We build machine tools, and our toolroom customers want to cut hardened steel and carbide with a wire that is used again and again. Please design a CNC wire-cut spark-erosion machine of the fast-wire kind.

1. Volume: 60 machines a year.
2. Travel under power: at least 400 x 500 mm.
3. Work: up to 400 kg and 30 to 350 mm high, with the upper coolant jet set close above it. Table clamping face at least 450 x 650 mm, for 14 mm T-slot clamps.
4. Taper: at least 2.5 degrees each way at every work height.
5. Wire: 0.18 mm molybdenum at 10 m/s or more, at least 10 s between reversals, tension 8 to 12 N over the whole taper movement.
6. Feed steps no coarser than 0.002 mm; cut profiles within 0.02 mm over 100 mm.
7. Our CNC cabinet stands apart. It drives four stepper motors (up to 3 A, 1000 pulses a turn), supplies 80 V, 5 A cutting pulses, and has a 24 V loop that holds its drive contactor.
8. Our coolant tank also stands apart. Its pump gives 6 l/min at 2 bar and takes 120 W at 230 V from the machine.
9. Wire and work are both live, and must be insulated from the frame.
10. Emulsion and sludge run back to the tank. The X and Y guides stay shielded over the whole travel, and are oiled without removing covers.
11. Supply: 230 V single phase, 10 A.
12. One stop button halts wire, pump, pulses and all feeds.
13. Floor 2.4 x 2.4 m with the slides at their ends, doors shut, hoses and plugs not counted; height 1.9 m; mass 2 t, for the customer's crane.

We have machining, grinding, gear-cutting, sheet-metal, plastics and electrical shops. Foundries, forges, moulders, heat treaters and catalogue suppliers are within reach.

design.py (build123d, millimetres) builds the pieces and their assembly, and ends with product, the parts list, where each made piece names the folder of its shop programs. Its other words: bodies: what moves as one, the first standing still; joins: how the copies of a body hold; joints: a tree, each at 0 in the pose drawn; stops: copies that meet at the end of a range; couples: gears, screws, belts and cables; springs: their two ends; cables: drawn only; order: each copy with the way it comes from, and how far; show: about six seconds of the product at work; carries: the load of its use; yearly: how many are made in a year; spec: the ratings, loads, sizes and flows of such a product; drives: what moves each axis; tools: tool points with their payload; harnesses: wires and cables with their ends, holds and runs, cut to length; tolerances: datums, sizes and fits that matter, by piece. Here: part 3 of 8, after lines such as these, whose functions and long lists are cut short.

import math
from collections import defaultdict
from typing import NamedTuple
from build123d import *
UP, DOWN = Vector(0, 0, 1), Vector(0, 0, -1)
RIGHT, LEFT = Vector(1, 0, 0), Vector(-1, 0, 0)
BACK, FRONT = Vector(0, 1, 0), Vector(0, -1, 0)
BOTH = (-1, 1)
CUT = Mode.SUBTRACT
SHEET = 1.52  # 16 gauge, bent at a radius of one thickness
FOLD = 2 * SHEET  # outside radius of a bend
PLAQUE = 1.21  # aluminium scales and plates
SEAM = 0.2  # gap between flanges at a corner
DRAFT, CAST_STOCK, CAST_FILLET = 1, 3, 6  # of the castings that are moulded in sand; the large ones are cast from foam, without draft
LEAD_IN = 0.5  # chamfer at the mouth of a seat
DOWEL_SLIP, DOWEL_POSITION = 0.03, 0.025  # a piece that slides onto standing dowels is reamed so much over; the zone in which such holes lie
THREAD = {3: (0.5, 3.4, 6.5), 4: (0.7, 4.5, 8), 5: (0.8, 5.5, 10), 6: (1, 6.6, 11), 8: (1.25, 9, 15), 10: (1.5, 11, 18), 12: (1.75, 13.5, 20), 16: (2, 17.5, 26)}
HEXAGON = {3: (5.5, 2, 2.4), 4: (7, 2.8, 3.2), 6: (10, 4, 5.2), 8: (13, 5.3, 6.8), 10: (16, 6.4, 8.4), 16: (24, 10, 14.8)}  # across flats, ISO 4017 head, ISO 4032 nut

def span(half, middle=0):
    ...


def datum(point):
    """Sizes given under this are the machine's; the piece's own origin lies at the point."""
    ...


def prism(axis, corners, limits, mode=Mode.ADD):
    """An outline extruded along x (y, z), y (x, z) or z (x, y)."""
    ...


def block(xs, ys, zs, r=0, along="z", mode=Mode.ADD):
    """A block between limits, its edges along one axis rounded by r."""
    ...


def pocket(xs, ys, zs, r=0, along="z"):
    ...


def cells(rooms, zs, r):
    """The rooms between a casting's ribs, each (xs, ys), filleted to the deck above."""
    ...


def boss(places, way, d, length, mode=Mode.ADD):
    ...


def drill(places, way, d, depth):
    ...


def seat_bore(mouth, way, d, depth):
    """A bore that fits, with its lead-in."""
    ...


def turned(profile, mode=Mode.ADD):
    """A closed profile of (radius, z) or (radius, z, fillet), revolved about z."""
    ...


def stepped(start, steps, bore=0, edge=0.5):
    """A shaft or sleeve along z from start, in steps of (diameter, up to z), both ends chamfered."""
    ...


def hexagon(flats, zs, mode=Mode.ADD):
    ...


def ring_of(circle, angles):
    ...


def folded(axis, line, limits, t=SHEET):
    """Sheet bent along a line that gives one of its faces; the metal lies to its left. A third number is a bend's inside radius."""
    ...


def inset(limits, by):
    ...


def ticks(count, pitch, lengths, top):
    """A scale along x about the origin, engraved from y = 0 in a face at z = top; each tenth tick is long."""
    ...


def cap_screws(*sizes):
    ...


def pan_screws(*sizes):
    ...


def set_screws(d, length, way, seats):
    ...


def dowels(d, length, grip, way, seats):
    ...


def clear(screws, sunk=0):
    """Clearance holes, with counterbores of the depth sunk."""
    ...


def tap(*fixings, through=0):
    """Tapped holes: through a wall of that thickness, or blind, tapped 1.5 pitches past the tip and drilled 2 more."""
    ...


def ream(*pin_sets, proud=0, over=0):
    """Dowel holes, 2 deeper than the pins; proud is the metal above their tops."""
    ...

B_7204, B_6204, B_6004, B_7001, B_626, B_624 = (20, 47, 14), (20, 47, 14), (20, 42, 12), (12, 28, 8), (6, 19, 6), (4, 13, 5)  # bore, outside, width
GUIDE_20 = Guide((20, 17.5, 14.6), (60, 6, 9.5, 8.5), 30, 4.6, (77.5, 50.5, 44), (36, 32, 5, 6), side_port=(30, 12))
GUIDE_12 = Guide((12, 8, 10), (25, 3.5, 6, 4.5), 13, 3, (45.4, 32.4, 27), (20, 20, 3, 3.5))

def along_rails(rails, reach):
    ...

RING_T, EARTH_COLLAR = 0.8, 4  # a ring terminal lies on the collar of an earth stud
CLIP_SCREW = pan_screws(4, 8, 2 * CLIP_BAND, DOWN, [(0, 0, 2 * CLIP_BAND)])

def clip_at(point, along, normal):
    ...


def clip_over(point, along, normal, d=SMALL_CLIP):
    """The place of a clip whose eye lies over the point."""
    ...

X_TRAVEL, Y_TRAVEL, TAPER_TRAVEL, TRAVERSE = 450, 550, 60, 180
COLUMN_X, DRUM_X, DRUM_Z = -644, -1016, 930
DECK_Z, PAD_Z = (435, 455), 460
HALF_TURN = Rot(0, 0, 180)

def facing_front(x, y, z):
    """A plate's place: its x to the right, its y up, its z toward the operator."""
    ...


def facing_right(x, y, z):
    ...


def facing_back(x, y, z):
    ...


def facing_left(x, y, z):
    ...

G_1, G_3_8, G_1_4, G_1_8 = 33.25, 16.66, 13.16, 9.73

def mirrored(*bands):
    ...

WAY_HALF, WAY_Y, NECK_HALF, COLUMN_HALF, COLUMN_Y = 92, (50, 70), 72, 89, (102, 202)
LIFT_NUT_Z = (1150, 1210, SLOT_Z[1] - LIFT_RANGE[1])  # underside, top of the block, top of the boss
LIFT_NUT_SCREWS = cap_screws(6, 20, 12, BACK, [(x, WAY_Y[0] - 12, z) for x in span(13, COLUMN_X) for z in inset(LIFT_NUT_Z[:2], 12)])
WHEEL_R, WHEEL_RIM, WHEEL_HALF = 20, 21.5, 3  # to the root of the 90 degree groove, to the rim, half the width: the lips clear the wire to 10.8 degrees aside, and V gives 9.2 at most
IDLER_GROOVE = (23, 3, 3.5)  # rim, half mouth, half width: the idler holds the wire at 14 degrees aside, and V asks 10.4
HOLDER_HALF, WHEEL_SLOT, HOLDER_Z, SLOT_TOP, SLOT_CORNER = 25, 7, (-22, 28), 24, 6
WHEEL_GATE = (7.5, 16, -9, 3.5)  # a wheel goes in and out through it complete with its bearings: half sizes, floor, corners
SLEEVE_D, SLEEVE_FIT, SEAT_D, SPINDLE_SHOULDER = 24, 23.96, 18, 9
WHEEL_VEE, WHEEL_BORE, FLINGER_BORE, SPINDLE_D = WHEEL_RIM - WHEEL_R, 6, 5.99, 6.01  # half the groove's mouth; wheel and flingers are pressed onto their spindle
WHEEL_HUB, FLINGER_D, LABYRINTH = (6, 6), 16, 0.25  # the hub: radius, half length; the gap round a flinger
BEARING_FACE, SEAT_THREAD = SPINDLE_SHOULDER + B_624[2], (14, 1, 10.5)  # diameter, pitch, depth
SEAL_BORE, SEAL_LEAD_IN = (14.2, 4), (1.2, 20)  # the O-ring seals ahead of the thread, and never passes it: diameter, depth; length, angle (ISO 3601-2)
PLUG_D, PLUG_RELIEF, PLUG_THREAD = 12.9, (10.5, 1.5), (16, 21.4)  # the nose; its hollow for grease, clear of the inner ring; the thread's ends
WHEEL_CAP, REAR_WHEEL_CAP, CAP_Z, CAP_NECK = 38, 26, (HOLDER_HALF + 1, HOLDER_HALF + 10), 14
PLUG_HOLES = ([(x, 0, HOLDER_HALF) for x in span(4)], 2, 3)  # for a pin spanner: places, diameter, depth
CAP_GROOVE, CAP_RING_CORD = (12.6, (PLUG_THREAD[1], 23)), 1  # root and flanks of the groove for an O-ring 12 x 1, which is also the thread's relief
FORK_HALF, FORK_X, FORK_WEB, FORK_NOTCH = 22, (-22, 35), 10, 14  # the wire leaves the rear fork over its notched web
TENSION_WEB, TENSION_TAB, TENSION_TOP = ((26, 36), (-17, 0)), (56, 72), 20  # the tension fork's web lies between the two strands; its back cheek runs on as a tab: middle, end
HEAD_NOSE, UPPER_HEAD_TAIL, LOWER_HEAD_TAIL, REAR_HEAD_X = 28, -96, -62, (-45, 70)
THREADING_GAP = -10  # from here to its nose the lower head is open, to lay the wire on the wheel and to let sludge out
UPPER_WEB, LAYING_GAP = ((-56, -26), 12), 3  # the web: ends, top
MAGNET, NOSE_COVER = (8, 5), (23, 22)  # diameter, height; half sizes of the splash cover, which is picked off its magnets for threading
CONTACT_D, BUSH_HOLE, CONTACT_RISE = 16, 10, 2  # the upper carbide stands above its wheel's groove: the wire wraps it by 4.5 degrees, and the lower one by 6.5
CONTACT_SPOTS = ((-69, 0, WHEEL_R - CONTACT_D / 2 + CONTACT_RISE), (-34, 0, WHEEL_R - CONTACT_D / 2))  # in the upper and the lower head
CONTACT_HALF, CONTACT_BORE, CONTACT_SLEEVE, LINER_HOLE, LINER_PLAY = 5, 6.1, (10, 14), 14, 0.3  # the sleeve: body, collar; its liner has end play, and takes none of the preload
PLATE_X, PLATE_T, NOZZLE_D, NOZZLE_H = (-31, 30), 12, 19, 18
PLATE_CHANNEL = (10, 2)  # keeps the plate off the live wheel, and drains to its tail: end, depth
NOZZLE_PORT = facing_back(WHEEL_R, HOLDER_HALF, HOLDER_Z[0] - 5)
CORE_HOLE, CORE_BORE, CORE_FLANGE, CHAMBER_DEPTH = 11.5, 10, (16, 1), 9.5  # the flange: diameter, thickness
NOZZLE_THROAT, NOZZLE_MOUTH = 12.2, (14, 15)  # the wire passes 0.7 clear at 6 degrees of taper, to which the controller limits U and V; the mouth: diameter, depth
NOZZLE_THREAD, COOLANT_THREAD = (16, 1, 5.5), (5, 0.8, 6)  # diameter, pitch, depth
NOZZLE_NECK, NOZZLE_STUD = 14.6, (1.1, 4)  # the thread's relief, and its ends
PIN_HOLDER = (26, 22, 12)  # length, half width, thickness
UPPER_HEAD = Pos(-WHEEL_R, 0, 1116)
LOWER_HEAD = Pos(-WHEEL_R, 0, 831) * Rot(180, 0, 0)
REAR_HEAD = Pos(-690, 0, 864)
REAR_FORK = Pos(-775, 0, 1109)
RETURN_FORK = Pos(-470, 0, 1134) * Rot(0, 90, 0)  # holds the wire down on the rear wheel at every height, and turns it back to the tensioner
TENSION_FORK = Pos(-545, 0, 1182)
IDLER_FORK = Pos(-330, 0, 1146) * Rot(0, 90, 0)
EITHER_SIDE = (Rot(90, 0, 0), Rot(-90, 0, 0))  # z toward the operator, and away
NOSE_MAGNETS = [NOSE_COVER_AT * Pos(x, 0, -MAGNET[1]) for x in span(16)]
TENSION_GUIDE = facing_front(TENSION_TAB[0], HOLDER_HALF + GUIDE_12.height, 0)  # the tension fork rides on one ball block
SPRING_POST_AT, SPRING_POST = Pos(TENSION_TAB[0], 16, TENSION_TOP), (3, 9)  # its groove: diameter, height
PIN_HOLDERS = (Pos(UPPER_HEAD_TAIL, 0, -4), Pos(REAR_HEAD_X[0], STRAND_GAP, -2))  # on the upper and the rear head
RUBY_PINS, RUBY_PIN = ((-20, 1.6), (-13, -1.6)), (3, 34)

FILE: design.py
SLEEVE_SCREWS = set_screws(4, 10, UP, [(0, y, -10 - SLEEVE_FIT / 2) for y in span(20.5)])
KEY_HOLES = ([(seat.X, seat.Y, HOLDER_Z[0] - PLATE_T) for seat, _ in SLEEVE_SCREWS.spots], 3)  # a hex key reaches those screws through the nozzle plate: places, diameter
PLATE_SCREWS = cap_screws(4, 14, 7, UP, [(-22, y, HOLDER_Z[0] - 7) for y in span(16)])
UPPER_HEAD_SCREWS = cap_screws(5, 50, 42, UP, [(x, 16, HOLDER_Z[1] - 42) for x in (-82, -40)])
LOWER_HEAD_SCREWS = cap_screws(5, 50, 42, UP, [(-52, y, HOLDER_Z[1] - 42) for y in span(16)])
REAR_HEAD_SCREWS = cap_screws(5, 50, 42, DOWN, [(x, 17, HOLDER_Z[0] + 42) for x in (-20, 60)])  # from above, so that the head comes off the mounted arm for a change of wheel
FORK_SCREWS = cap_screws(5, 22, 12, LEFT, [(FORK_X[1] + 12, y, 0) for y in span(16)])
TENSION_BLOCK_SCREWS = cap_screws(3, 16, 13, DOWN, GUIDE_12.block_holes(13)).at(TENSION_GUIDE)
SPRING_POST_STUD = set_screws(4, 6, DOWN, [SPRING_POST_AT.position])
PIN_HOLDER_SCREWS = cap_screws(4, 12, 6, RIGHT, [(-6, y, 0) for y in span(16)])
WASHER_M6, BUSH_END = (6.4, 12, 1.6), HOLDER_HALF + 3
CONTACT_SCREW = cap_screws(6, 75, 2 * (BUSH_END + WASHER_M6[2]), BACK, [(0, -BUSH_END - WASHER_M6[2], 0)])
CONTACT_NUTS = [EITHER_SIDE[1] * Pos(0, 0, CONTACT_SCREW.grip / 2 + z) for z in (0, HEXAGON[6][2] + RING_T)]  # the pulse lead's ring lies between them


def make_guide_wheel():
    with BuildPart() as wheel:
        half = [(WHEEL_BORE / 2, WHEEL_HUB[1]), WHEEL_HUB, (WHEEL_HUB[0], WHEEL_HALF, 1), (WHEEL_RIM - 3, WHEEL_HALF), (WHEEL_RIM, WHEEL_VEE + 0.7), (WHEEL_RIM, WHEEL_VEE)]
        turned([*half, (WHEEL_R, 0), *[(r, -z, *corner) for r, z, *corner in reversed(half)]])
    return wheel.part


def make_idler_wheel():
    rim, mouth, width = IDLER_GROOVE
    with BuildPart() as wheel:
        half = [(WHEEL_BORE / 2, WHEEL_HUB[1]), WHEEL_HUB, (WHEEL_HUB[0], width, 1), (rim, width), (rim, mouth)]
        turned([*half, (WHEEL_R, 0), *[(r, -z, *corner) for r, z, *corner in reversed(half)]])
    return wheel.part


def make_wheel_spindle():
    end = SPINDLE_SHOULDER + B_624[2] + 0.5
    with BuildPart() as spindle:
        stepped(-end, [(B_624[0], -SPINDLE_SHOULDER), (SPINDLE_D, SPINDLE_SHOULDER), (B_624[0], end)], edge=0.3)
    return spindle.part


def make_wheel_flinger():
    """Its disc throws the coolant off, and its spigot runs in the mouth of the bearing seat as a labyrinth."""
    with BuildPart() as flinger:
        stepped(WHEEL_HUB[1], [(FLINGER_D, WHEEL_SLOT - LABYRINTH), (B_624[1] - 2 * LABYRINTH, SPINDLE_SHOULDER - LABYRINTH)], FLINGER_BORE, 0.2)
    return flinger.part


def bearing_seat_blank():
    (d, depth), (length, angle), mouth = SEAL_BORE, SEAL_LEAD_IN, HOLDER_HALF
    flare = length * math.tan(math.radians(angle))
    with BuildPart() as blank:
        stepped(WHEEL_SLOT, [(SEAT_D + 0.04, mouth)], B_624[1])
        turned([(0, mouth - depth), (d / 2, mouth - depth), (d / 2, mouth - length), (d / 2 + flare, mouth), (0, mouth)], CUT)
    return blank.part


def make_bearing_seat():
    """A knurled band holds it in its insulating sleeve; its thread also takes a puller."""
    with BuildPart() as seat:
        add(bearing_seat_blank())
        drill([(0, 0, HOLDER_HALF)], DOWN, *SEAT_THREAD[::2])
    return seat.part


def make_wheel_sleeve():
    with BuildPart() as sleeve:
        stepped(WHEEL_SLOT, [(SLEEVE_FIT, HOLDER_HALF)], SEAT_D)
    return sleeve.part


def threaded_plug(end):
    """The O-ring behind its thread keeps the coolant out, and the plug from turning by itself."""
    root, flanks = CAP_GROOVE
    stepped(BEARING_FACE, [(PLUG_D, PLUG_THREAD[0]), (SEAT_THREAD[0], flanks[0]), (root, flanks[1]), (CAP_NECK, end)], edge=0.3)
    drill([(0, 0, BEARING_FACE)], UP, *PLUG_RELIEF)


def make_wheel_cap(d):
    with BuildPart() as cap:
        threaded_plug(CAP_Z[0] + 1)
        turned([(0, CAP_Z[0]), (d / 2, CAP_Z[0]), (d / 2, CAP_Z[1], 1.5), (0, CAP_Z[1])])
    return cap.part


def make_seat_plug():
    with BuildPart() as plug:
        threaded_plug(HOLDER_HALF)
        drill(PLUG_HOLES[0], DOWN, *PLUG_HOLES[1:])
    return plug.part


def make_cap_ring():
    with BuildPart() as ring:
        Torus((CAP_GROOVE[0] + CAP_RING_CORD) / 2, CAP_RING_CORD / 2)
    return ring.part


def cartridge_bores():
    drill([(0, -HOLDER_HALF, 0)], BACK, SLEEVE_D, 2 * HOLDER_HALF)
    pocket(span(WHEEL_GATE[0]), span(WHEEL_GATE[1]), (HOLDER_Z[0], WHEEL_GATE[2]), WHEEL_GATE[3])
    tap(SLEEVE_SCREWS.at(Pos(DOWN)), through=-HOLDER_Z[0])


def make_wheel_fork():
    with BuildPart() as fork:
        prism("y", [(FORK_X[0], -FORK_HALF, 1), (FORK_X[1], -FORK_HALF), (FORK_X[1], FORK_HALF), (FORK_X[0], FORK_HALF, 1)], span(HOLDER_HALF))
        pocket((FORK_X[0] - 10, FORK_X[1] - FORK_WEB), span(WHEEL_SLOT), span(FORK_HALF), SLOT_CORNER)
        pocket(FORK_X, span(WHEEL_SLOT), (FORK_NOTCH, FORK_HALF))
        cartridge_bores()
        tap(FORK_SCREWS)
    return fork.part


def tension_fork_blank():
    (web_x, web_z), zs, tail = TENSION_WEB, (-FORK_HALF, TENSION_TOP), TENSION_TAB[1]
    with BuildPart() as blank:
        block((FORK_X[0], tail), span(HOLDER_HALF), zs)
        pocket((FORK_X[0] - 10, web_x[0]), span(WHEEL_SLOT), zs, SLOT_CORNER)
        pocket((web_x[1], tail + 10), (-HOLDER_HALF - 10, WHEEL_SLOT), zs, SLOT_CORNER)
        for passage in zip(zs, web_z):
            pocket((FORK_X[0], tail), span(WHEEL_SLOT), passage)
    return blank.part


def make_tension_fork():
    with BuildPart() as fork:
        add(tension_fork_blank())
        cartridge_bores()
        clear(TENSION_BLOCK_SCREWS, 10)
        tap(SPRING_POST_STUD)
    return fork.part


def head_block(tail):
    low, top = HOLDER_Z
    prism("y", [(tail, low), (HEAD_NOSE, low), (HEAD_NOSE, top - 4), (HEAD_NOSE - 4, top), (tail, top)], span(HOLDER_HALF))


def head_holes(contact, screws):
    cartridge_bores()
    drill([contact], FRONT, BUSH_HOLE, HOLDER_HALF)
    drill([contact], BACK, LINER_HOLE, HOLDER_HALF)
    clear(screws, 10)
    tap(PLATE_SCREWS)


def upper_head_blank():
    ((start, end), web_top), xs, top = UPPER_WEB, (UPPER_HEAD_TAIL - 10, HEAD_NOSE + 10), HOLDER_Z[1]
    with BuildPart() as blank:
        head_block(UPPER_HEAD_TAIL)
        for room in ((xs[0], start), (end, xs[1])):
            pocket(room, span(WHEEL_SLOT), HOLDER_Z, SLOT_CORNER)
        pocket(xs, span(WHEEL_SLOT), (web_top, top))
        pocket(xs, (-HOLDER_HALF, 0), (top - LAYING_GAP, top))
    return blank.part


def make_upper_head():
    with BuildPart() as head:
        add(upper_head_blank())
        head_holes(CONTACT_SPOTS[0], UPPER_HEAD_SCREWS)
        drill([magnet.position for magnet in NOSE_MAGNETS], RIGHT, *MAGNET)
        tap(PIN_HOLDER_SCREWS.at(PIN_HOLDERS[0]))
    return head.part


def make_nose_cover():
    with BuildPart() as cover:
        block(span(NOSE_COVER[0]), span(NOSE_COVER[1]), (0, SHEET), 3)
    return cover.part


def make_lower_head():
    with BuildPart() as head:
        head_block(LOWER_HEAD_TAIL)
        pocket((LOWER_HEAD_TAIL, HEAD_NOSE), span(WHEEL_SLOT), (HOLDER_Z[0], SLOT_TOP))
        head_holes(CONTACT_SPOTS[1], LOWER_HEAD_SCREWS)
        pocket((THREADING_GAP, HEAD_NOSE + 10), span(WHEEL_SLOT), HOLDER_Z, SLOT_CORNER)
    return head.part


def make_rear_head():
    with BuildPart() as head:
        block(REAR_HEAD_X, span(HOLDER_HALF), HOLDER_Z)
        pocket(REAR_HEAD_X, span(WHEEL_SLOT), (HOLDER_Z[0], SLOT_TOP))
        cartridge_bores()
        clear(REAR_HEAD_SCREWS, 10)
        tap(PIN_HOLDER_SCREWS.at(PIN_HOLDERS[1]))
    return head.part


def make_contact_bush():
    """Insulates the contact's screw from the front cheek, and ends short of the washer."""
    with BuildPart() as bush:
        stepped(WHEEL_SLOT + LINER_PLAY, [(BUSH_HOLE - 0.04, HOLDER_HALF), (CONTACT_D, BUSH_END)], CONTACT_BORE, 0.3)
    return bush.part


def make_contact_washer():
    with BuildPart() as washer:
        stepped(CONTACT_HALF, [(CONTACT_D + 2, WHEEL_SLOT)], CONTACT_BORE, 0)
    return washer.part


def make_contact_sleeve():
    body, collar = CONTACT_SLEEVE
    with BuildPart() as sleeve:
        stepped(CONTACT_HALF, [(body - 0.1, BUSH_END), (collar, CONTACT_SCREW.grip / 2)], CONTACT_BORE, 0.2)
    return sleeve.part


def make_sleeve_liner():
    """Insulates the brass sleeve from the back cheek."""
    with BuildPart() as liner:
        stepped(WHEEL_SLOT - 1, [(LINER_HOLE - 0.1, HOLDER_HALF), (LINER_HOLE + 4, BUSH_END - LINER_PLAY)], CONTACT_SLEEVE[0], 0.3)
    return liner.part


def make_nozzle_plate():
    top = HOLDER_Z[0]
    with BuildPart() as plate, datum((0, 0, top)):
        block(PLATE_X, span(HOLDER_HALF), (top - PLATE_T, top), 2)
        pocket((PLATE_X[0] - 10, PLATE_CHANNEL[0]), span(WHEEL_SLOT), (top - PLATE_CHANNEL[1], top), SLOT_CORNER)
        for sizes in ((CORE_HOLE, PLATE_T), CORE_FLANGE):
            drill([(WHEEL_R, 0, top)], DOWN, *sizes)
        for mouth, way, (d, pitch, threaded), depth in (((WHEEL_R, 0, top - PLATE_T), UP, NOZZLE_THREAD, CHAMBER_DEPTH), (NOZZLE_PORT.position, FRONT, COOLANT_THREAD, HOLDER_HALF)):
            drill([mouth], way, d - pitch, depth)
            drill([mouth], way, d, threaded)
        drill(KEY_HOLES[0], UP, KEY_HOLES[1], PLATE_T)
        clear(PLATE_SCREWS, PLATE_T)
    return plate.part


def make_nozzle():
    r, (start, end) = NOZZLE_THREAD[0] / 2, NOZZLE_STUD
    with BuildPart() as nozzle:
        turned([(0, -NOZZLE_H), (NOZZLE_D / 2, -NOZZLE_H, 2), (NOZZLE_D / 2, 0), (NOZZLE_NECK / 2, 0), (NOZZLE_NECK / 2, start), (r, start), (r, end - LEAD_IN), (r - LEAD_IN, end), (0, end)])
        drill([(0, 0, end)], DOWN, NOZZLE_THROAT, NOZZLE_H)
        drill([(0, 0, -NOZZLE_H)], UP, *NOZZLE_MOUTH)
    return nozzle.part


def make_nozzle_core():
    """Shuts the chamber off from the wheel and insulates the wire from the plate; the head holds its flange down."""
    flange, thick = CORE_FLANGE
    with BuildPart() as core:
        stepped(NOZZLE_MOUTH[1] - NOZZLE_H - PLATE_T, [(CORE_HOLE - 0.04, -thick), (flange - 0.2, 0)], CORE_BORE, 0.2)
    return core.part


def make_pin_holder():
    length, half, thick = PIN_HOLDER
    with BuildPart() as holder:
        prism("z", [(0, -half), (0, half), (-6, half), (-6, 8, 4), (-length, 8, 3), (-length, -8, 3), (-6, -8, 4), (-6, -half)], span(thick / 2))
        drill([(x, y, thick / 2) for x, y in RUBY_PINS], DOWN, RUBY_PIN[0], thick)
        clear(PIN_HOLDER_SCREWS)
    return holder.part


# ---------------------------------------------------------------- arms

ARM_X, ARM_Y, ARM_Z, ARM_WALL = (REAR_FORK.position.X + FORK_X[1], -175), (-38, WAY_Y[0]), (1085, 1236), 12
ARM_AT = (COLUMN_X, ARM_Y[1], ARM_Z[0])
GIB_T, EAR_W, KEEPER_T = 5, 26, 12
EARS_X = (COLUMN_X - WAY_HALF - GIB_T - 1 - EAR_W / 2, COLUMN_X + WAY_HALF + EAR_W / 2)
EAR_Y = WAY_Y[1] + 0.05
ARM_MIDDLE = sum(ARM_Z) / 2
KEEPERS = [Pos(x, EAR_Y, ARM_MIDDLE) * Rot(0, turn, 0) for x, turn in zip(EARS_X, (0, 180))]
GIB_AT = Pos(COLUMN_X - WAY_HALF - 0.03, sum(WAY_Y) / 2, ARM_MIDDLE) * HALF_TURN
CLAMP_AT, CLAMP_RELEASE = GIB_AT * facing_right(GIB_T, 0, 0) * Rot(0, 0, 135), 90  # a lever presses the gib onto the way
CLAMP_HUB, CLAMP_HANDLE = (18, 32), (65, 20)  # diameter, height; reach, slant
WIPER, WIPER_POCKET, WIPER_SQUEEZE = (36, 12, 8), (7.8, 4), 0.2  # felts on the ways: width, height, thickness; their pockets' depth and corners
WIPERS = [facing_back(x, ARM_Y[1] - WIPER_POCKET[0], z) for x in span(70, COLUMN_X) for z in inset(ARM_Z, 16)]
OILERS = [Pos(wiper.position.X, ARM_Y[1] - 5, ARM_Z[1]) for wiper in WIPERS[::2]]  # they soak the upper felts
OILER, OILER_DUCT = (6, 6), (3, 13)  # diameter, depth
TAPER_RAIL_L = TAPER_TRAVEL + GUIDE_12.block[0]  # U, V and the tensioner run on like rails
STOP_PIN = (6, 20, 8)  # diameter, length, depth in its hole
# The wire doubles back round the tension wheel, so the whole travel of U moves the fork by 17 of its 30 each way. A long, soft spring pulls it with 19 N: 9 to 11 N in the wire.
TENSION_STROKE, TAKE_UP = TAPER_TRAVEL / 2, 1.9  # wire for each mm of the stroke
TENSION_RAIL, TENSION_POST = TENSION_FORK * TENSION_GUIDE, TENSION_FORK * SPRING_POST_AT
TENSION_STOPS = [place * Pos(0, 0, -STOP_PIN[2]) for place in along_rails([TENSION_RAIL], (TAPER_RAIL_L + STOP_PIN[0]) / 2)]
TENSION_SPRING, SPRING_HOOK = (12, 1, 216), (5.2, 6)  # outside, wire, fitted length inside the hooks; a hook's radius and shank
SPRING_FRONT = TENSION_POST.position + (SPRING_POST[0] / 2, 0, SPRING_POST[1])
SPRING_REAR = SPRING_FRONT + LEFT * TENSION_SPRING[2]
ANCHOR_AT, ANCHOR_THREAD, ANCHOR_EYE = facing_left(*SPRING_REAR), (7, 50), 3  # two nuts shift the anchor in the arm's rear wall, and set the tension
ANCHOR_NUTS = [place(x, SPRING_REAR.Y, SPRING_REAR.Z) for place, x in ((facing_left, ARM_X[0]), (facing_right, ARM_X[0] + ARM_WALL))]
FORK_SEATS = [fork.position + DOWN * FORK_X[1] for fork in (RETURN_FORK, IDLER_FORK)]
SEAT_RELIEF = (span(FORK_HALF + 15), (0, 25), 10)  # across, high, corners
CONDUIT_CLIPS = [clip_at((x, ARM_Y[1], z), RIGHT.rotate(Axis.Y, -10), BACK) for x, z in ((-360, 1165), (-385, 1210))]
ARM_HOSE_CLIPS = [clip_at((x, ARM_Y[1], z), RIGHT.rotate(Axis.Y, 10), BACK) for x, z in ((-310, 1205), (-235, 1190))]
SENSOR_LEAD_CLIPS = [clip_over((x, ARM_Y[1] - ARM_WALL, 1211), RIGHT, FRONT) for x in (-315, -425, -590)]  # keep the lead off the running wire and the tensioner
CABLE_HOLE, LEAD_HOLE, CABLE_HOLE_D, LEAD_HOLE_D = (-290, ARM_Y[1], 1165), (ARM_X[1], -28, 1213), 25, 12
ARM_DOOR_X, ARM_DOOR_Z, ARM_DOOR_Y = (-742, -178), (1082, 1237), ARM_Y[0] - 2
ARM_DOOR_AT = facing_front(ARM_DOOR_X[0], ARM_DOOR_Y, ARM_DOOR_Z[0])
ARM_HINGE_R, ARM_HINGE_LEAF, ARM_DOOR_SWING = 2.5, 1, 215
ARM_HINGES = [Pos(x, ARM_DOOR_Y - SHEET - ARM_HINGE_LEAF, ARM_DOOR_Z[1] + ARM_HINGE_R + 0.2) for x in inset(ARM_DOOR_X, 86)]
HINGE_PAD = ARM_DOOR_Z[1] + 1
NAME_PLATES_X, NAME_PLATE_Z = ((14, 215), (228, 558)), (12, 141)
DOOR_SWITCH_X = -250  # two of the door's magnets stand beside the switch, whose plunger pushes against them
MAGNETS = [facing_front(x, ARM_DOOR_Y + MAGNET[1], ARM_Z[0] + ARM_WALL / 2) for x in (ARM_HINGES[0].position.X, *span(40, DOOR_SWITCH_X))]
DOOR_SWITCH_AT = facing_front(DOOR_SWITCH_X, ARM_DOOR_Y, ARM_Z[0] + ARM_WALL)  # the wire runs only with the door shut
DOOR_SWITCH, PLUNGER = (14, 16, (-40, -6)), (6, 16, 3)  # half width, height, behind the door; diameter, length, overtravel
WIRE_SENSOR = (8, 40)  # side, length
WIRE_SENSOR_AT = Plane((TENSION_FORK.position.X + FORK_X[0] - TENSION_STROKE - 0.5, 23, sum(LIFT_NUT_Z[:2]) / 2), x_dir=UP, z_dir=FRONT).location  # sees the tension fork only in the last 2 of its stroke
WIRE_SENSOR_SCREWS = cap_screws(3, 12, WIRE_SENSOR[0], DOWN, [(0, y, WIRE_SENSOR[0]) for y in (12, 32)])

LOWER_ARM_HALF, LOWER_ARM_Z = 28, (788, 888)
LOWER_ARM_AT = (COLUMN_X, WAY_Y[0], LOWER_ARM_Z[0])
LOWER_SEAT = (LOWER_HEAD.position.X + LOWER_HEAD_TAIL, LOWER_HEAD.position.Z - HOLDER_Z[1], 30)  # the lower head's corner in x and z, and the ledge under it
REAR_RECESS = ((REAR_HEAD_X[0] - 10, REAR_HEAD_X[1] + 7), (HOLDER_Z[0], HOLDER_Z[1] + 10), 6)
TERMINAL_AT, TERMINAL_H = facing_front(-716, 10, 824), 25  # the pulse lead's insulated post

KEEPER_SCREWS = cap_screws(8, 25, KEEPER_T, FRONT, [(0, KEEPER_T, z) for z in (-60, -20, 20, 60)])
GIB_SCREWS = set_screws(6, 35, LEFT, [(GIB_T - 1 + 35, 0, z) for z in span(40)])
CLAMP_STUD = set_screws(8, 40, DOWN, [(0, 0, 40)])
SEAT_SCREWS = [cap_screws(5, grip + 8, grip, UP, [seat + (0, y, -grip) for y in span(16)]) for seat, grip in zip(FORK_SEATS, (8, 17))]
TENSION_RAIL_SCREWS = cap_screws(3, 10, 3.5, DOWN, GUIDE_12.rail_holes(TAPER_RAIL_L)).at(TENSION_RAIL)
ARM_HINGE_SCREWS = pan_screws(3, 8, ARM_HINGE_LEAF, DOWN, [(x, 11, HINGE_PAD + ARM_HINGE_LEAF - ARM_HINGES[0].position.Z) for x in span(7)])
ARM_DOOR_SCREWS = pan_screws(3, 4, ARM_HINGE_LEAF, BACK, [(x, 0, -9) for x in span(7)])
LOWER_ARM_SCREWS = cap_screws(10, 40, 26, BACK, [(x, WAY_Y[0] - 26, z) for x, z in ((-685, 823), (-590, 823), (-590, 858))])
LOWER_ARM_DOWELS = dowels(8, 24, 12, BACK, [(x, WAY_Y[0] - 12, 846) for x in span(78, COLUMN_X)])
DOOR_SWITCH_SCREWS = cap_screws(4, 12, 7, BACK, [(x, -7, -30) for x in span(9)])
TERMINAL_STUD = set_screws(6, 8, BACK, [TERMINAL_AT.position])


def upper_arm_casting():
    (x0, x1), (front, back), (low, top) = ARM_X, ARM_Y, ARM_Z
    with BuildPart() as casting:
        block(ARM_X, ARM_Y, ARM_Z)
        block(EARS_X, (back - ARM_WALL, back), ARM_Z)
        for x in EARS_X:
            block(span(EAR_W / 2, x), (back - ARM_WALL, EAR_Y), ARM_Z)
        with Locations(facing_back(0, 0, 0)):
            cells([(inset((-x1, -x0), ARM_WALL), inset(ARM_Z, ARM_WALL))], (front, back - ARM_WALL), 7)
        for foot in FORK_SEATS:
            block(span(FORK_HALF, foot.X), (-HOLDER_HALF - 2, back), (low, foot.Z))
            with Locations(facing_front(foot.X, back - ARM_WALL, foot.Z)):  # the wall's fillet is milled away above a seat
                pocket(*SEAT_RELIEF[:2], (0, CAST_FILLET), SEAT_RELIEF[2])
        for hinge in ARM_HINGES:
            block(span(18, hinge.position.X), (front, front + 16), (top, HINGE_PAD))
        with Locations(WIRE_SENSOR_AT):
            block(span(WIRE_SENSOR[0]), (2, WIRE_SENSOR[1]), (WIRE_SENSOR_AT.position.Y - back, 0))
        pocket((x0, x0 + ARM_WALL), span(10), (1116, 1140), 8, "x")  # windows for the wire
        pocket((x1 - ARM_WALL, x1), span(32), (1120, 1152), 8, "x")
        pocket((x1 - ARM_WALL - CAST_FILLET, x1), span(23, U_AXIS[0]), span(23, U_AXIS[1]), 5, "x")
    return casting.part

def make_upper_arm():
    with BuildPart() as arm, datum(ARM_AT):
        add(upper_arm_casting())
        drill([stop.position for stop in TENSION_STOPS], FRONT, STOP_PIN[0], STOP_PIN[2])
        drill([ANCHOR_NUTS[0].position], RIGHT, THREAD[6][1], ARM_WALL)
        drill([CABLE_HOLE], FRONT, CABLE_HOLE_D, ARM_WALL)
        drill([LEAD_HOLE], LEFT, LEAD_HOLE_D, ARM_WALL + CAST_FILLET)
        drill([magnet.position for magnet in MAGNETS], FRONT, *MAGNET)
        with Locations(*WIPERS):
            pocket(span(WIPER[0] / 2), span(WIPER[1] / 2), (0, WIPER_POCKET[0]), WIPER_POCKET[1])
        for sizes in (OILER, OILER_DUCT):
            drill([oiler.position for oiler in OILERS], DOWN, *sizes)
        for screws in (GIB_SCREWS.at(GIB_AT), CLAMP_STUD.at(CLAMP_AT)):
            tap(screws, through=screws.length)
        ream(FRAME_DOWELS)
        clear(LIFT_NUT_SCREWS)
        clear(FORK_SCREWS.at(REAR_FORK))
        for screws in SEAT_SCREWS:
            clear(screws, 12)
        clear(DOOR_SWITCH_SCREWS.at(DOOR_SWITCH_AT), ARM_WALL)
        tap(*upper_arm_threads())
    return arm.part


def upper_arm_threads():
    return (KEEPER_SCREWS.at(*KEEPERS), ARM_HINGE_SCREWS.at(*ARM_HINGES), FRAME_SCREWS, CLIP_SCREW.at(*CONDUIT_CLIPS, *ARM_HOSE_CLIPS, *SENSOR_LEAD_CLIPS),
            WIRE_SENSOR_SCREWS.at(WIRE_SENSOR_AT), TENSION_RAIL_SCREWS)


def make_tension_spring():
    (outside, wire, length), (r, shank) = TENSION_SPRING, SPRING_HOOK
    bend = r - wire / 2
    with BuildPart() as spring:
        for z, inward in zip(inset((0, length), bend), (1, -1)):
            with BuildLine(Plane.XZ) as hook:
                Line((r, z + inward * (shank + wire)), (r, z))
                ThreePointArc((r, z), (0, z - inward * r), (-r, z))
                Line((-r, z), (-r, z + inward * 2))
            with BuildSketch(Plane.XY.offset(z + inward * (shank + wire))), Locations((r, 0)):
                Circle(wire / 2)
            sweep(path=hook.wire())
        stepped(bend + shank, [(outside, length - bend - shank)], outside - 2 * wire, 0)
    return spring.part


def make_spring_post():
    groove, high = SPRING_POST
    with BuildPart() as post:
        stepped(-SPRING_POST_STUD.length, [(SPRING_POST_STUD.d, 0), (5, high - 1), (groove, high + 1), (5, high + 3)], edge=0.3)
        hexagon(HEXAGON[4][0], (0, 3))
    return post.part


def make_spring_anchor():
    """The spring's hook bears at z = 0, in the eye of the flattened tip."""
    with BuildPart() as anchor:
        stepped(-2, [(6, ANCHOR_THREAD[1])])
        for xs in mirrored((1, 3)):
            pocket(xs, span(3), (-2, ANCHOR_THREAD[0]))
        drill([(-1, 0, ANCHOR_EYE / 2 - 0.1)], RIGHT, ANCHOR_EYE, 2)
    return anchor.part


def make_way_wiper():
    width, high, thick = WIPER
    with BuildPart() as felt:
        block(span(width / 2 + WIPER_SQUEEZE), span(high / 2 + WIPER_SQUEEZE), (0, thick), WIPER_POCKET[1] + WIPER_SQUEEZE)
    return felt.part


def make_ball_oiler():
    """Pressed in flush; the oil can's spout pushes its ball back."""
    d, length = OILER
    with BuildPart() as oiler:
        stepped(-length, [(d + 0.04, 0)], OILER_DUCT[0] - 0.5, 0.3)
        with Locations((0, 0, -OILER_DUCT[0] / 2)):
            Sphere(OILER_DUCT[0] / 2)
    return oiler.part


def make_clamp_lever():
    """The tip of its stud lies on z = 0, and the handle points along x."""
    (d, high), (reach, slant), seat = CLAMP_HUB, CLAMP_HANDLE, CLAMP_STUD.length
    root = seat + high - 4
    tip = root + reach * math.tan(math.radians(slant))
    with BuildPart() as lever:
        stepped(0, [(CLAMP_STUD.d, seat), (0.75 * d, seat + 6.5), (d, seat + high)], edge=1)
        prism("y", [(0, root - 13), (reach, tip - 8, 3), (reach, tip, 3), (0, root)], span(5))
    return lever.part


def make_door_switch():
    (half, high, zs), (d, length, overtravel) = DOOR_SWITCH, PLUNGER
    with BuildPart() as case:
        block(span(half), (0, high), zs, 2, "y")
        drill([(0, high / 2, 0)], DOWN, d + 0.1, length + overtravel)
        tap(DOOR_SWITCH_SCREWS)
    return case.part


def make_switch_plunger():
    d, length, _ = PLUNGER
    with BuildPart() as plunger, Locations((0, DOOR_SWITCH[1] / 2, 0)):
        turned([(0, -length), (d / 2, -length), (d / 2, 0, 2), (0, 0)])
    return plunger.part


def make_keeper():
    with BuildPart() as keeper:
        block((-EAR_W / 2, EAR_W / 2 + 18), (0, KEEPER_T), span(ARM_Z[1] - ARM_MIDDLE))
        clear(KEEPER_SCREWS)
    return keeper.part


def make_gib():
    with BuildPart() as gib:
        block((0, GIB_T), span(9.5), span(ARM_Z[1] - ARM_MIDDLE))
        drill([(GIB_T, 0, seat.Z) for seat, _ in GIB_SCREWS.spots], LEFT, THREAD[6][1], 1)
    return gib.part


def make_arm_door():
    width, high = ARM_DOOR_X[1] - ARM_DOOR_X[0], ARM_DOOR_Z[1] - ARM_DOOR_Z[0]
    with BuildPart() as door:
        folded("x", [(high, SHEET), (0, SHEET), (0, -12)], (0, width))
        tap(ARM_DOOR_SCREWS.at(*ARM_HINGES).at(ARM_DOOR_AT.inverse()), through=SHEET)
    return door.part


def make_name_plate(xs):
    with BuildPart() as plate:
        block((0, xs[1] - xs[0]), (0, NAME_PLATE_Z[1] - NAME_PLATE_Z[0]), (0, PLAQUE), 1)
    return plate.part


def make_arm_hinge():
    """The leaf on the arm, with the outer knuckles and the pin."""
    seat = HINGE_PAD - ARM_HINGES[0].position.Z
    with BuildPart() as leaf:
        block(span(15), (0, 17), (seat, seat + ARM_HINGE_LEAF))
        boss([(-15, 0, 0)], RIGHT, 2 * ARM_HINGE_R, 30)
        pocket(span(6.1), span(ARM_HINGE_R + 0.5), span(ARM_HINGE_R))
        boss([(-15, 0, 0)], RIGHT, 2.5, 30)
        clear(ARM_HINGE_SCREWS)
    return leaf.part


def make_arm_hinge_flap():
    with BuildPart() as leaf:
        block(span(15), (0, ARM_HINGE_LEAF), (-14, -ARM_HINGE_R - 0.5))
        block(span(6), (0, ARM_HINGE_LEAF), (-14, 0))
        boss([(-6, 0, 0)], RIGHT, 2 * ARM_HINGE_R, 12)
        drill([(-6, 0, 0)], RIGHT, 2.6, 12)
        clear(ARM_DOOR_SCREWS)
    return leaf.part


def lower_arm_casting():
    (x0, x1), (low, top), (tip, seat, ledge) = span(WAY_HALF, COLUMN_X), LOWER_ARM_Z, LOWER_SEAT
    with BuildPart() as casting:
        prism("y", [(x0, low), (x1, low), (x1 + 50, low + 10), (tip - 45, low + 10), (tip - 25, low + 1), (tip + ledge, low + 1), (tip + ledge, seat), (tip, seat),
                    (tip, top - 32), (-400, top), (x0, top)], span(LOWER_ARM_HALF))
        block((x0, x1), (0, WAY_Y[0]), LOWER_ARM_Z)
        prism("y", [(x0, low + 19), (tip, low + 19), (tip, top - 44), (-400, top - 12), (x0, top - 12)], (-LOWER_ARM_HALF, TERMINAL_AT.position.Y), CUT)
        with Locations(REAR_HEAD):
            pocket(REAR_RECESS[0], (-LOWER_ARM_HALF, HOLDER_HALF), *REAR_RECESS[1:], "y")
            pocket(span(REAR_WHEEL_CAP / 2 + 3), (HOLDER_HALF, CAP_Z[1] + 3), (-REAR_WHEEL_CAP / 2 - 3, top), 12, "y")  # keeps the iron off the live bearing seat and its cap
            pocket((0, 2 * REAR_HEAD_X[1]), span(WHEEL_SLOT), (0, top), 6)  # the wire rises to the wheel here
    return casting.part


def make_lower_arm():
    with BuildPart() as arm, datum(LOWER_ARM_AT):
        add(lower_arm_casting())
        clear(LOWER_ARM_SCREWS, 20)
        tap(LOWER_HEAD_SCREWS.at(LOWER_HEAD), through=LOWER_SEAT[1] - LOWER_ARM_Z[0])
        drill([HOSE_EXIT], FRONT, HOSE_HOLE, WAY_Y[0])
        tap(REAR_HEAD_SCREWS.at(REAR_HEAD), TERMINAL_STUD, CLIP_SCREW.at(*HOSE_CLIPS))
        ream(LOWER_ARM_DOWELS, proud=2, over=DOWEL_SLIP)
    return arm.part


def make_terminal_post():
    """A standoff insulator with an M6 stud at each end."""
    with BuildPart() as post:
        stepped(-TERMINAL_STUD.length, [(6, 0), (22, TERMINAL_H), (6, TERMINAL_H + 11)])
    return post.part


# ---------------------------------------------------------------- coolant
# The manifold hangs on the column's back: its x across, its y up, its z away from the column.

MANIFOLD_AT, MANIFOLD = facing_back(COLUMN_X, COLUMN_Y[1], 900), (44, 22, 30)  # half length, half height, thickness
VALVE_L, VALVE_BALL, FITTING_L = 33, 12, 20
VALVES = [MANIFOLD_AT * facing_back(x, MANIFOLD[1], MANIFOLD[2] / 2) for x in span(24)]
VALVE_STEM = facing_back(0, 0, VALVE_BALL)
INLET_AT, MANIFOLD_PLUG_AT = MANIFOLD_AT * facing_front(0, -MANIFOLD[1], MANIFOLD[2] / 2), MANIFOLD_AT * facing_right(MANIFOLD[0], 0, MANIFOLD[2] / 2)
HOSE_D, HOSE_HOLE, HOSE_ENTRY_D, HOSE_ENTRY_Z, HOSE_EXIT = 6, 20, 30, 1024, Vector(COLUMN_X, WAY_Y[0], 820)
HOSE_ENTRIES = [(valve.position.X, COLUMN_Y[1], HOSE_ENTRY_Z) for valve in VALVES]
PORT_THREAD = 12.5  # ports to ISO 228: G3/8 for the inlet, G1/4 for the valves
MANIFOLD_PORTS = [([MANIFOLD_AT.inverse() * port for port in ports], *sizes) for ports, *sizes in (  # thread, pitch, core, depth
    ([INLET_AT], G_3_8, 1.337, 15, MANIFOLD[1] + 2), (VALVES, G_1_4, 1.337, 11.8, MANIFOLD[1] + 2), ([MANIFOLD_PLUG_AT], G_1_8, 0.907, 8.8, 72))]
HOSE_CLIPS = [facing_front(x, TERMINAL_AT.position.Y, 825) * HALF_TURN for x in (-520, -425, -330)]

MANIFOLD_SCREWS = cap_screws(5, 35, MANIFOLD[2] - 4, DOWN, [(x, -14, MANIFOLD[2] - 4) for x in span(30)])


def make_manifold():
    with BuildPart() as manifold:
        block(span(MANIFOLD[0]), span(MANIFOLD[1]), (0, MANIFOLD[2]))
        for ports, thread, _, core, depth in MANIFOLD_PORTS:
            with Locations(*ports):
                drill([(0, 0, 0)], DOWN, core, depth)
                drill([(0, 0, 0)], DOWN, thread, PORT_THREAD)
        clear(MANIFOLD_SCREWS, 4)
    return manifold.part


def make_valve_body():
    with BuildPart() as body:
        hexagon(20, (0, VALVE_L))
        boss([(0, 0, 0)], DOWN, G_1_4, 9)
        Hole(HOSE_D / 2)
        drill([(0, 0, VALVE_L)], DOWN, G_1_4, 9)
        drill([(0, -6, VALVE_BALL)], BACK, 11.1, 13)
        drill([(0, 0, VALVE_BALL)], BACK, 6.1, 10)
    return body.part


def make_valve_handle():
    with BuildPart() as handle:
        stepped(-5.95, [(11, 6.95), (6, 20)])
        block(span(3.5), span(12), (19, 27), 3)
        drill([(0, -6, 0)], BACK, HOSE_D, 12)
    return handle.part


def make_push_fitting():
    with BuildPart() as fitting:
        stepped(-8, [(G_1_4, 0), (12, FITTING_L)])
        hexagon(17, (0, 8))
        Hole(2)
    return fitting.part


# ---------------------------------------------------------------- taper head

U_AXIS, TAPER_LEAD = (15, 1188), 2  # y and z of the U screw
TAPER_X = -50  # the middle of both slides
FRAME_X, FRAME_Y, FRAME_Z, FRAME_TOP, FRAME_WALL = (ARM_X[1], 121), (-39, 70), (1164, 1222), 1241, (12, 14)
FRAME_AT = (FRAME_X[0], *U_AXIS)
U_SLIDE_HALF, U_SLIDE_Y, U_SLIDE_Z, U_SLIDE_WALL = 50, (-25, 186), (1167, FRAME_Z[1] - GUIDE_12.height), 8
U_SLIDE_AT = (TAPER_X, *U_AXIS)
V_RAIL_Y, V_NUT_Y = 38, 122
V_SLIDE_X, V_SLIDE_Y, V_SLIDE_Z = (-112, 8), (-28, 62), (UPPER_HEAD.position.Z + HOLDER_Z[1], U_SLIDE_Z[0] - GUIDE_12.height)
V_SLIDE_AT = (TAPER_X, 0, V_SLIDE_Z[0])
U_RAILS = [Pos(TAPER_X, y, FRAME_Z[1]) * Rot(180, 0, 0) for y in span(25, U_AXIS[0])]
V_RAILS = [Pos(x, V_RAIL_Y, U_SLIDE_Z[0]) * Rot(180, 0, 90) for x in span(35, TAPER_X)]
U_STOPS, V_STOPS = ([place * Pos(0, 0, -STOP_PIN[2]) for place in along_rails(rails, (TAPER_RAIL_L + STOP_PIN[0]) / 2)] for rails in (U_RAILS, V_RAILS))
U_MOTOR, V_MOTOR = facing_right(*FRAME_AT), facing_front(TAPER_X, U_SLIDE_Y[1], U_AXIS[1])
U_NUT, V_NUT = facing_right(TAPER_X + U_SLIDE_HALF, *U_AXIS), facing_back(TAPER_X, V_NUT_Y, U_AXIS[1])
U_END = facing_right(FRAME_X[1], *U_AXIS)
U_SCREW_L, V_SCREW_L = FRAME_X[1] - FRAME_X[0] - B_626[2], 110
NUT_POST, U_FLANGE = (15, 12), (13, 10)  # half width and thickness; bore and thickness
SMALL_NUT_HOLES = ring_of(21, (30, 150, 210, 330))
SMALL_NUT_BORE, U_SCREW_BORE, U_END_BORE, NEMA_17_SPIGOT = 14, 11, 15, 22.1
NEMA_17_HOLES = [(i * 15.5, j * 15.5) for i in BOTH for j in BOTH]
HOOD_X, HOOD_Y, HOOD_LOW, PANE = (-176, 125), (-42, 245), 1163, 3
FRAME_CLIP = clip_at((FRAME_X[0] + 38, U_AXIS[0], FRAME_Z[1]), FRONT, DOWN)
HOOD_AT, HOOD_LAP = (HOOD_X[1], 0, FRAME_TOP), (110, 122)  # there the V motor's hood laps over the head's
PANE_AT = facing_front(HOOD_X[0], FRAME_Y[0], HOOD_LOW)
TAPER_SCALE, TAPER_SCALE_AT = (116, 17), facing_front(-32, FRAME_Y[0] - PANE, 1155)

U_RAIL_SCREWS, V_RAIL_SCREWS = (cap_screws(3, 10, 3.5, DOWN, GUIDE_12.rail_holes(TAPER_RAIL_L)).at(*rails) for rails in (U_RAILS, V_RAILS))
U_BLOCK_SCREWS = cap_screws(3, 30, 27, DOWN, GUIDE_12.block_holes(27)).at(*U_RAILS)
V_BLOCK_SCREWS = cap_screws(3, 8, 5, DOWN, GUIDE_12.block_holes(5)).at(*V_RAILS)
FRAME_SCREWS = cap_screws(5, 22, FRAME_WALL[0], LEFT, [(FRAME_X[0] + FRAME_WALL[0], y, z) for y in span(29, U_AXIS[0]) for z in (1172, 1200)])
FRAME_DOWELS = dowels(5, 20, 9, LEFT, [(FRAME_X[0] + 9, y, 1229) for y in span(27, U_AXIS[0])])
TAPER_MOTOR_SCREWS = {tag: cap_screws(3, wall + 4, wall, DOWN, [(x, y, wall) for x, y in NEMA_17_HOLES]).at(motor)
                      for tag, motor, wall in (("U", U_MOTOR, FRAME_WALL[0]), ("V", V_MOTOR, U_SLIDE_WALL))}
SMALL_NUT_SCREWS = cap_screws(3, 10, 4, DOWN, [(x, y, 4) for x, y in SMALL_NUT_HOLES])
NUT_POST_SCREWS = cap_screws(4, 12, 5, BACK, [(x, V_SLIDE_Z[1] - U_AXIS[1] - 5, -NUT_POST[1] / 2) for x in span(9)])
U_FLANGE_SCREWS = cap_screws(4, 14, 6, DOWN, [(0, y, 6) for y in span(19)])
KNOB_SCREW = set_screws(4, 10, FRONT, [(0, 12.5, 22)])
HOOD_SCREWS = pan_screws(4, 10, SHEET, DOWN, [(x, y, FRAME_TOP + SHEET) for x in inset(FRAME_X, 40) for y in (20, 58)])
LAP_Y = sum(HOOD_LAP) / 2
LAP_END_SCREW = pan_screws(3, 4, SHEET, LEFT, [(HOOD_X[1] + SHEET, LAP_Y, FRAME_Z[1])])
LAP_TOP_SCREWS = pan_screws(3, 4, SHEET, DOWN, [(x, LAP_Y, FRAME_TOP + 2 * SHEET) for x in inset(FRAME_X, 40)])
TAPER_SCALE_SCREWS = pan_screws(3, 8, PLAQUE + PANE, DOWN, [(x, 13, PLAQUE) for x in span(TAPER_SCALE[0] / 2 - 8)])
PANE_SCREWS = pan_screws(3, 10, PANE, BACK, [(x, FRAME_Y[0] - PANE, z) for x in inset(FRAME_X, 6) for z in (1184, 1230)])


def make_taper_frame():
    (x0, x1), (low, under) = FRAME_X, FRAME_Z
    room = (x0 + FRAME_WALL[0], x1 - FRAME_WALL[1])
    with BuildPart() as frame, datum(FRAME_AT):
        block(FRAME_X, FRAME_Y, (low, FRAME_TOP))
        pocket(room, FRAME_Y, FRAME_Z)
        drill([LEAD_HOLE], RIGHT, LEAD_HOLE_D, FRAME_WALL[0])
        drill([FRAME_AT], RIGHT, NEMA_17_SPIGOT, FRAME_WALL[0])  # NEMA 17 mount
        seat_bore(U_END.position, LEFT, *B_626[1:])
        drill([U_END.position], LEFT, U_END_BORE, FRAME_WALL[1])
        drill([stop.position for stop in U_STOPS], DOWN, STOP_PIN[0], STOP_PIN[2])
        clear(FRAME_SCREWS)
        ream(FRAME_DOWELS, proud=2, over=DOWEL_SLIP)
        clear(TAPER_MOTOR_SCREWS["U"])
        tap(U_RAIL_SCREWS, U_FLANGE_SCREWS.at(U_END), HOOD_SCREWS, PANE_SCREWS, CLIP_SCREW.at(FRAME_CLIP))
    return frame.part


def make_u_slide():
    with BuildPart() as slide, datum(U_SLIDE_AT):
        block(span(U_SLIDE_HALF, TAPER_X), U_SLIDE_Y, U_SLIDE_Z, 3)
        pocket(span(24, TAPER_X), (66, U_SLIDE_Y[1] - U_SLIDE_WALL), U_SLIDE_Z, 5)
        drill([U_NUT.position], LEFT, SMALL_NUT_BORE, SMALL_NUT_BORE)
        drill([U_NUT.position], LEFT, U_SCREW_BORE, 2 * U_SLIDE_HALF)
        drill([V_MOTOR.position], FRONT, NEMA_17_SPIGOT, U_SLIDE_WALL)
        drill([stop.position for stop in V_STOPS], DOWN, STOP_PIN[0], STOP_PIN[2])
        clear(U_BLOCK_SCREWS, 20)
        clear(TAPER_MOTOR_SCREWS["V"])
        tap(V_RAIL_SCREWS)
        tap(SMALL_NUT_SCREWS.at(U_NUT))
    return slide.part


def make_v_slide():
    (x0, x1), (y0, y1), (tail0, tail1) = V_SLIDE_X, V_SLIDE_Y, span(NUT_POST[0], TAPER_X)
    with BuildPart() as slide, datum(V_SLIDE_AT):
        prism("z", [(x0, y0, 3), (x1, y0, 3), (x1, y1, 3), (tail1, y1, 10), (tail1, V_NUT_Y), (tail0, V_NUT_Y), (tail0, y1, 10), (x0, y1, 3)], V_SLIDE_Z)
        clear(V_BLOCK_SCREWS, 5)
        clear(NUT_POST_SCREWS.at(V_NUT), 5)
        tap(UPPER_HEAD_SCREWS.at(UPPER_HEAD), through=V_SLIDE_Z[1] - V_SLIDE_Z[0])
    return slide.part


def make_nut_post():
    with BuildPart() as post:
        block(span(NUT_POST[0]), (V_SLIDE_Z[1] - U_AXIS[1], 12), (-NUT_POST[1], 0))
        Hole(SMALL_NUT_BORE / 2)
        tap(SMALL_NUT_SCREWS, through=NUT_POST[1])
        tap(NUT_POST_SCREWS)
    return post.part


def make_taper_motor():
    """NEMA 17 stepper, 34 long, whose shaft is a ball screw."""
    with BuildPart() as case:
        block(span(21.15), span(21.15), (-34, 0), 5)
        boss([(0, 0, 0)], UP, 22, 2)
        drill([(x, y, 0) for x, y in NEMA_17_HOLES], DOWN, 3, 4.5)
        drill([(0, 0, -28)], UP, 8.1, 30)
    return case.part


def make_u_screw():
    with BuildPart() as screw:
        stepped(-27.9, [(8, U_SCREW_L), (6, U_SCREW_L + 34)])
        pocket(span(3), (2.5, 3), (U_SCREW_L + 22, U_SCREW_L + 34))
    return screw.part


def make_v_screw():
    with BuildPart() as screw:
        stepped(-27.9, [(8, V_SCREW_L)])
    return screw.part


def make_taper_nut():
    with BuildPart() as nut:
        stepped(-12, [(13.98, 0), (27, 4)], 8.1, 0.3)
        block(span(14), span(9), (-12, 4), mode=Mode.INTERSECT)
        drill([(x, y, 0) for x, y in SMALL_NUT_HOLES], UP, 3.4, 4)
    return nut.part


def make_u_flange():
    with BuildPart() as flange:
        prism("z", [(19.5, 0, 17), (0, 36, 8), (-19.5, 0, 17), (0, -36, 8)], (0, U_FLANGE[1]))
        Hole(U_FLANGE[0] / 2)
        clear(U_FLANGE_SCREWS, 4)
    return flange.part


def make_u_knob():
    with BuildPart() as knob:
        stepped(0, [(9.5, 11), (28, 15), (25, 30)], 6, 1)
        tap(KNOB_SCREW, through=12)
    return knob.part


def make_head_hood():
    (x0, x1), top = HOOD_X, FRAME_TOP + SHEET
    with BuildPart() as hood, datum(HOOD_AT):
        folded("y", [(x1, HOOD_LOW), (x1, top), (x0 + FOLD + SEAM, top)], (HOOD_Y[0], HOOD_LAP[1]))
        pocket((x1 - SHEET, x1), span(18, U_AXIS[0]), (HOOD_LOW - 20, U_AXIS[1] + 28), 15, "x")
        clear(HOOD_SCREWS)
        tap(LAP_END_SCREW, LAP_TOP_SCREWS, through=SHEET)
    return hood.part


def make_motor_hood():
    x0, x1, y0, y1, top, edge = HOOD_X[0], HOOD_X[1] + SHEET, HOOD_LAP[0], HOOD_Y[1], FRAME_TOP + 2 * SHEET, FOLD + SEAM
    with BuildPart() as hood, datum(HOOD_AT):
        folded("y", [(x1, HOOD_LOW), (x1, top), (x0, top), (x0, HOOD_LOW)], (y0, y1 - edge))
        folded("x", [(y1, HOOD_LOW), (y1, top), (y0, top)], inset((x0, x1), edge))
        block((x0, x1), (y1 - SHEET, y1), (HOOD_LOW, top - edge))
        block((x1 - SHEET, x1), (y0, y1 - SHEET - SEAM), (HOOD_LOW, top - edge))
        clear(LAP_END_SCREW)
        clear(LAP_TOP_SCREWS)
    return hood.part


def make_head_window():
    with BuildPart() as pane:
        block((0, HOOD_X[1] - SHEET - SEAM - HOOD_X[0]), (0, FRAME_TOP - SEAM - HOOD_LOW), (0, PANE), 2)
        clear(PANE_SCREWS.at(PANE_AT.inverse()))
        clear(TAPER_SCALE_SCREWS.at(PANE_AT.inverse() * TAPER_SCALE_AT))
    return pane.part


def make_taper_scale():
    with BuildPart() as rule:
        block(span(TAPER_SCALE[0] / 2), (0, TAPER_SCALE[1]), (0, PLAQUE), 1)
        ticks(41, 2, (4, 8), PLAQUE)
        clear(TAPER_SCALE_SCREWS)
    return rule.part


# ---------------------------------------------------------------- drum unit
# Shafts and gears have z along the machine's y, with z = 0 in the wire's plane.

ON_DRUM = Pos(DRUM_X, 0, 0)
PEDESTAL_HALF, PEDESTAL_FOOT, PEDESTAL_Y, PEDESTAL_TOP, PEDESTAL_WALL = 118, 150, (-228, 345), 760, 14
TROUGH_HALF, TROUGH_Z = 60, 730
PEDESTAL_AT = (DRUM_X, 0, PAD_Z)
PEDESTAL_WINDOW = (47, (599, 635))
PEDESTAL_GLAND = facing_back(DRUM_X - 70, PEDESTAL_Y[1], 680)
SENSOR_GLAND, SENSOR_GLAND_SIZE = facing_left(DRUM_X - PEDESTAL_HALF, 0, 570), (16, 8.6)  # thread, bore
MOTOR_GLAND, MOTOR_TERMINALS = (Pos(0, 88, z) * Rot(180, 0, 0) for z in (-142, -80))  # on and in the drum motor's terminal box
COVER_SPACER = (5.3, 10, 10)
SIDE_COVER = (135, 90, COVER_SPACER[2] + SHEET)  # half sizes and depth
SIDE_COVER_AT = facing_left(DRUM_X + PEDESTAL_HALF + SIDE_COVER[2], 58, 613)
CARRIAGE_HALF, CARRIAGE_Y, CARRIAGE_Z, APRON = 144, (-224, 262), (PEDESTAL_TOP + GUIDE_20.height, 830), 18
CARRIAGE_AT = (DRUM_X, 0, CARRIAGE_Z[0])
CARRIAGE_REACH, DRUM_RAIL_X, DRUM_RAIL_Y = 124, 88, 46
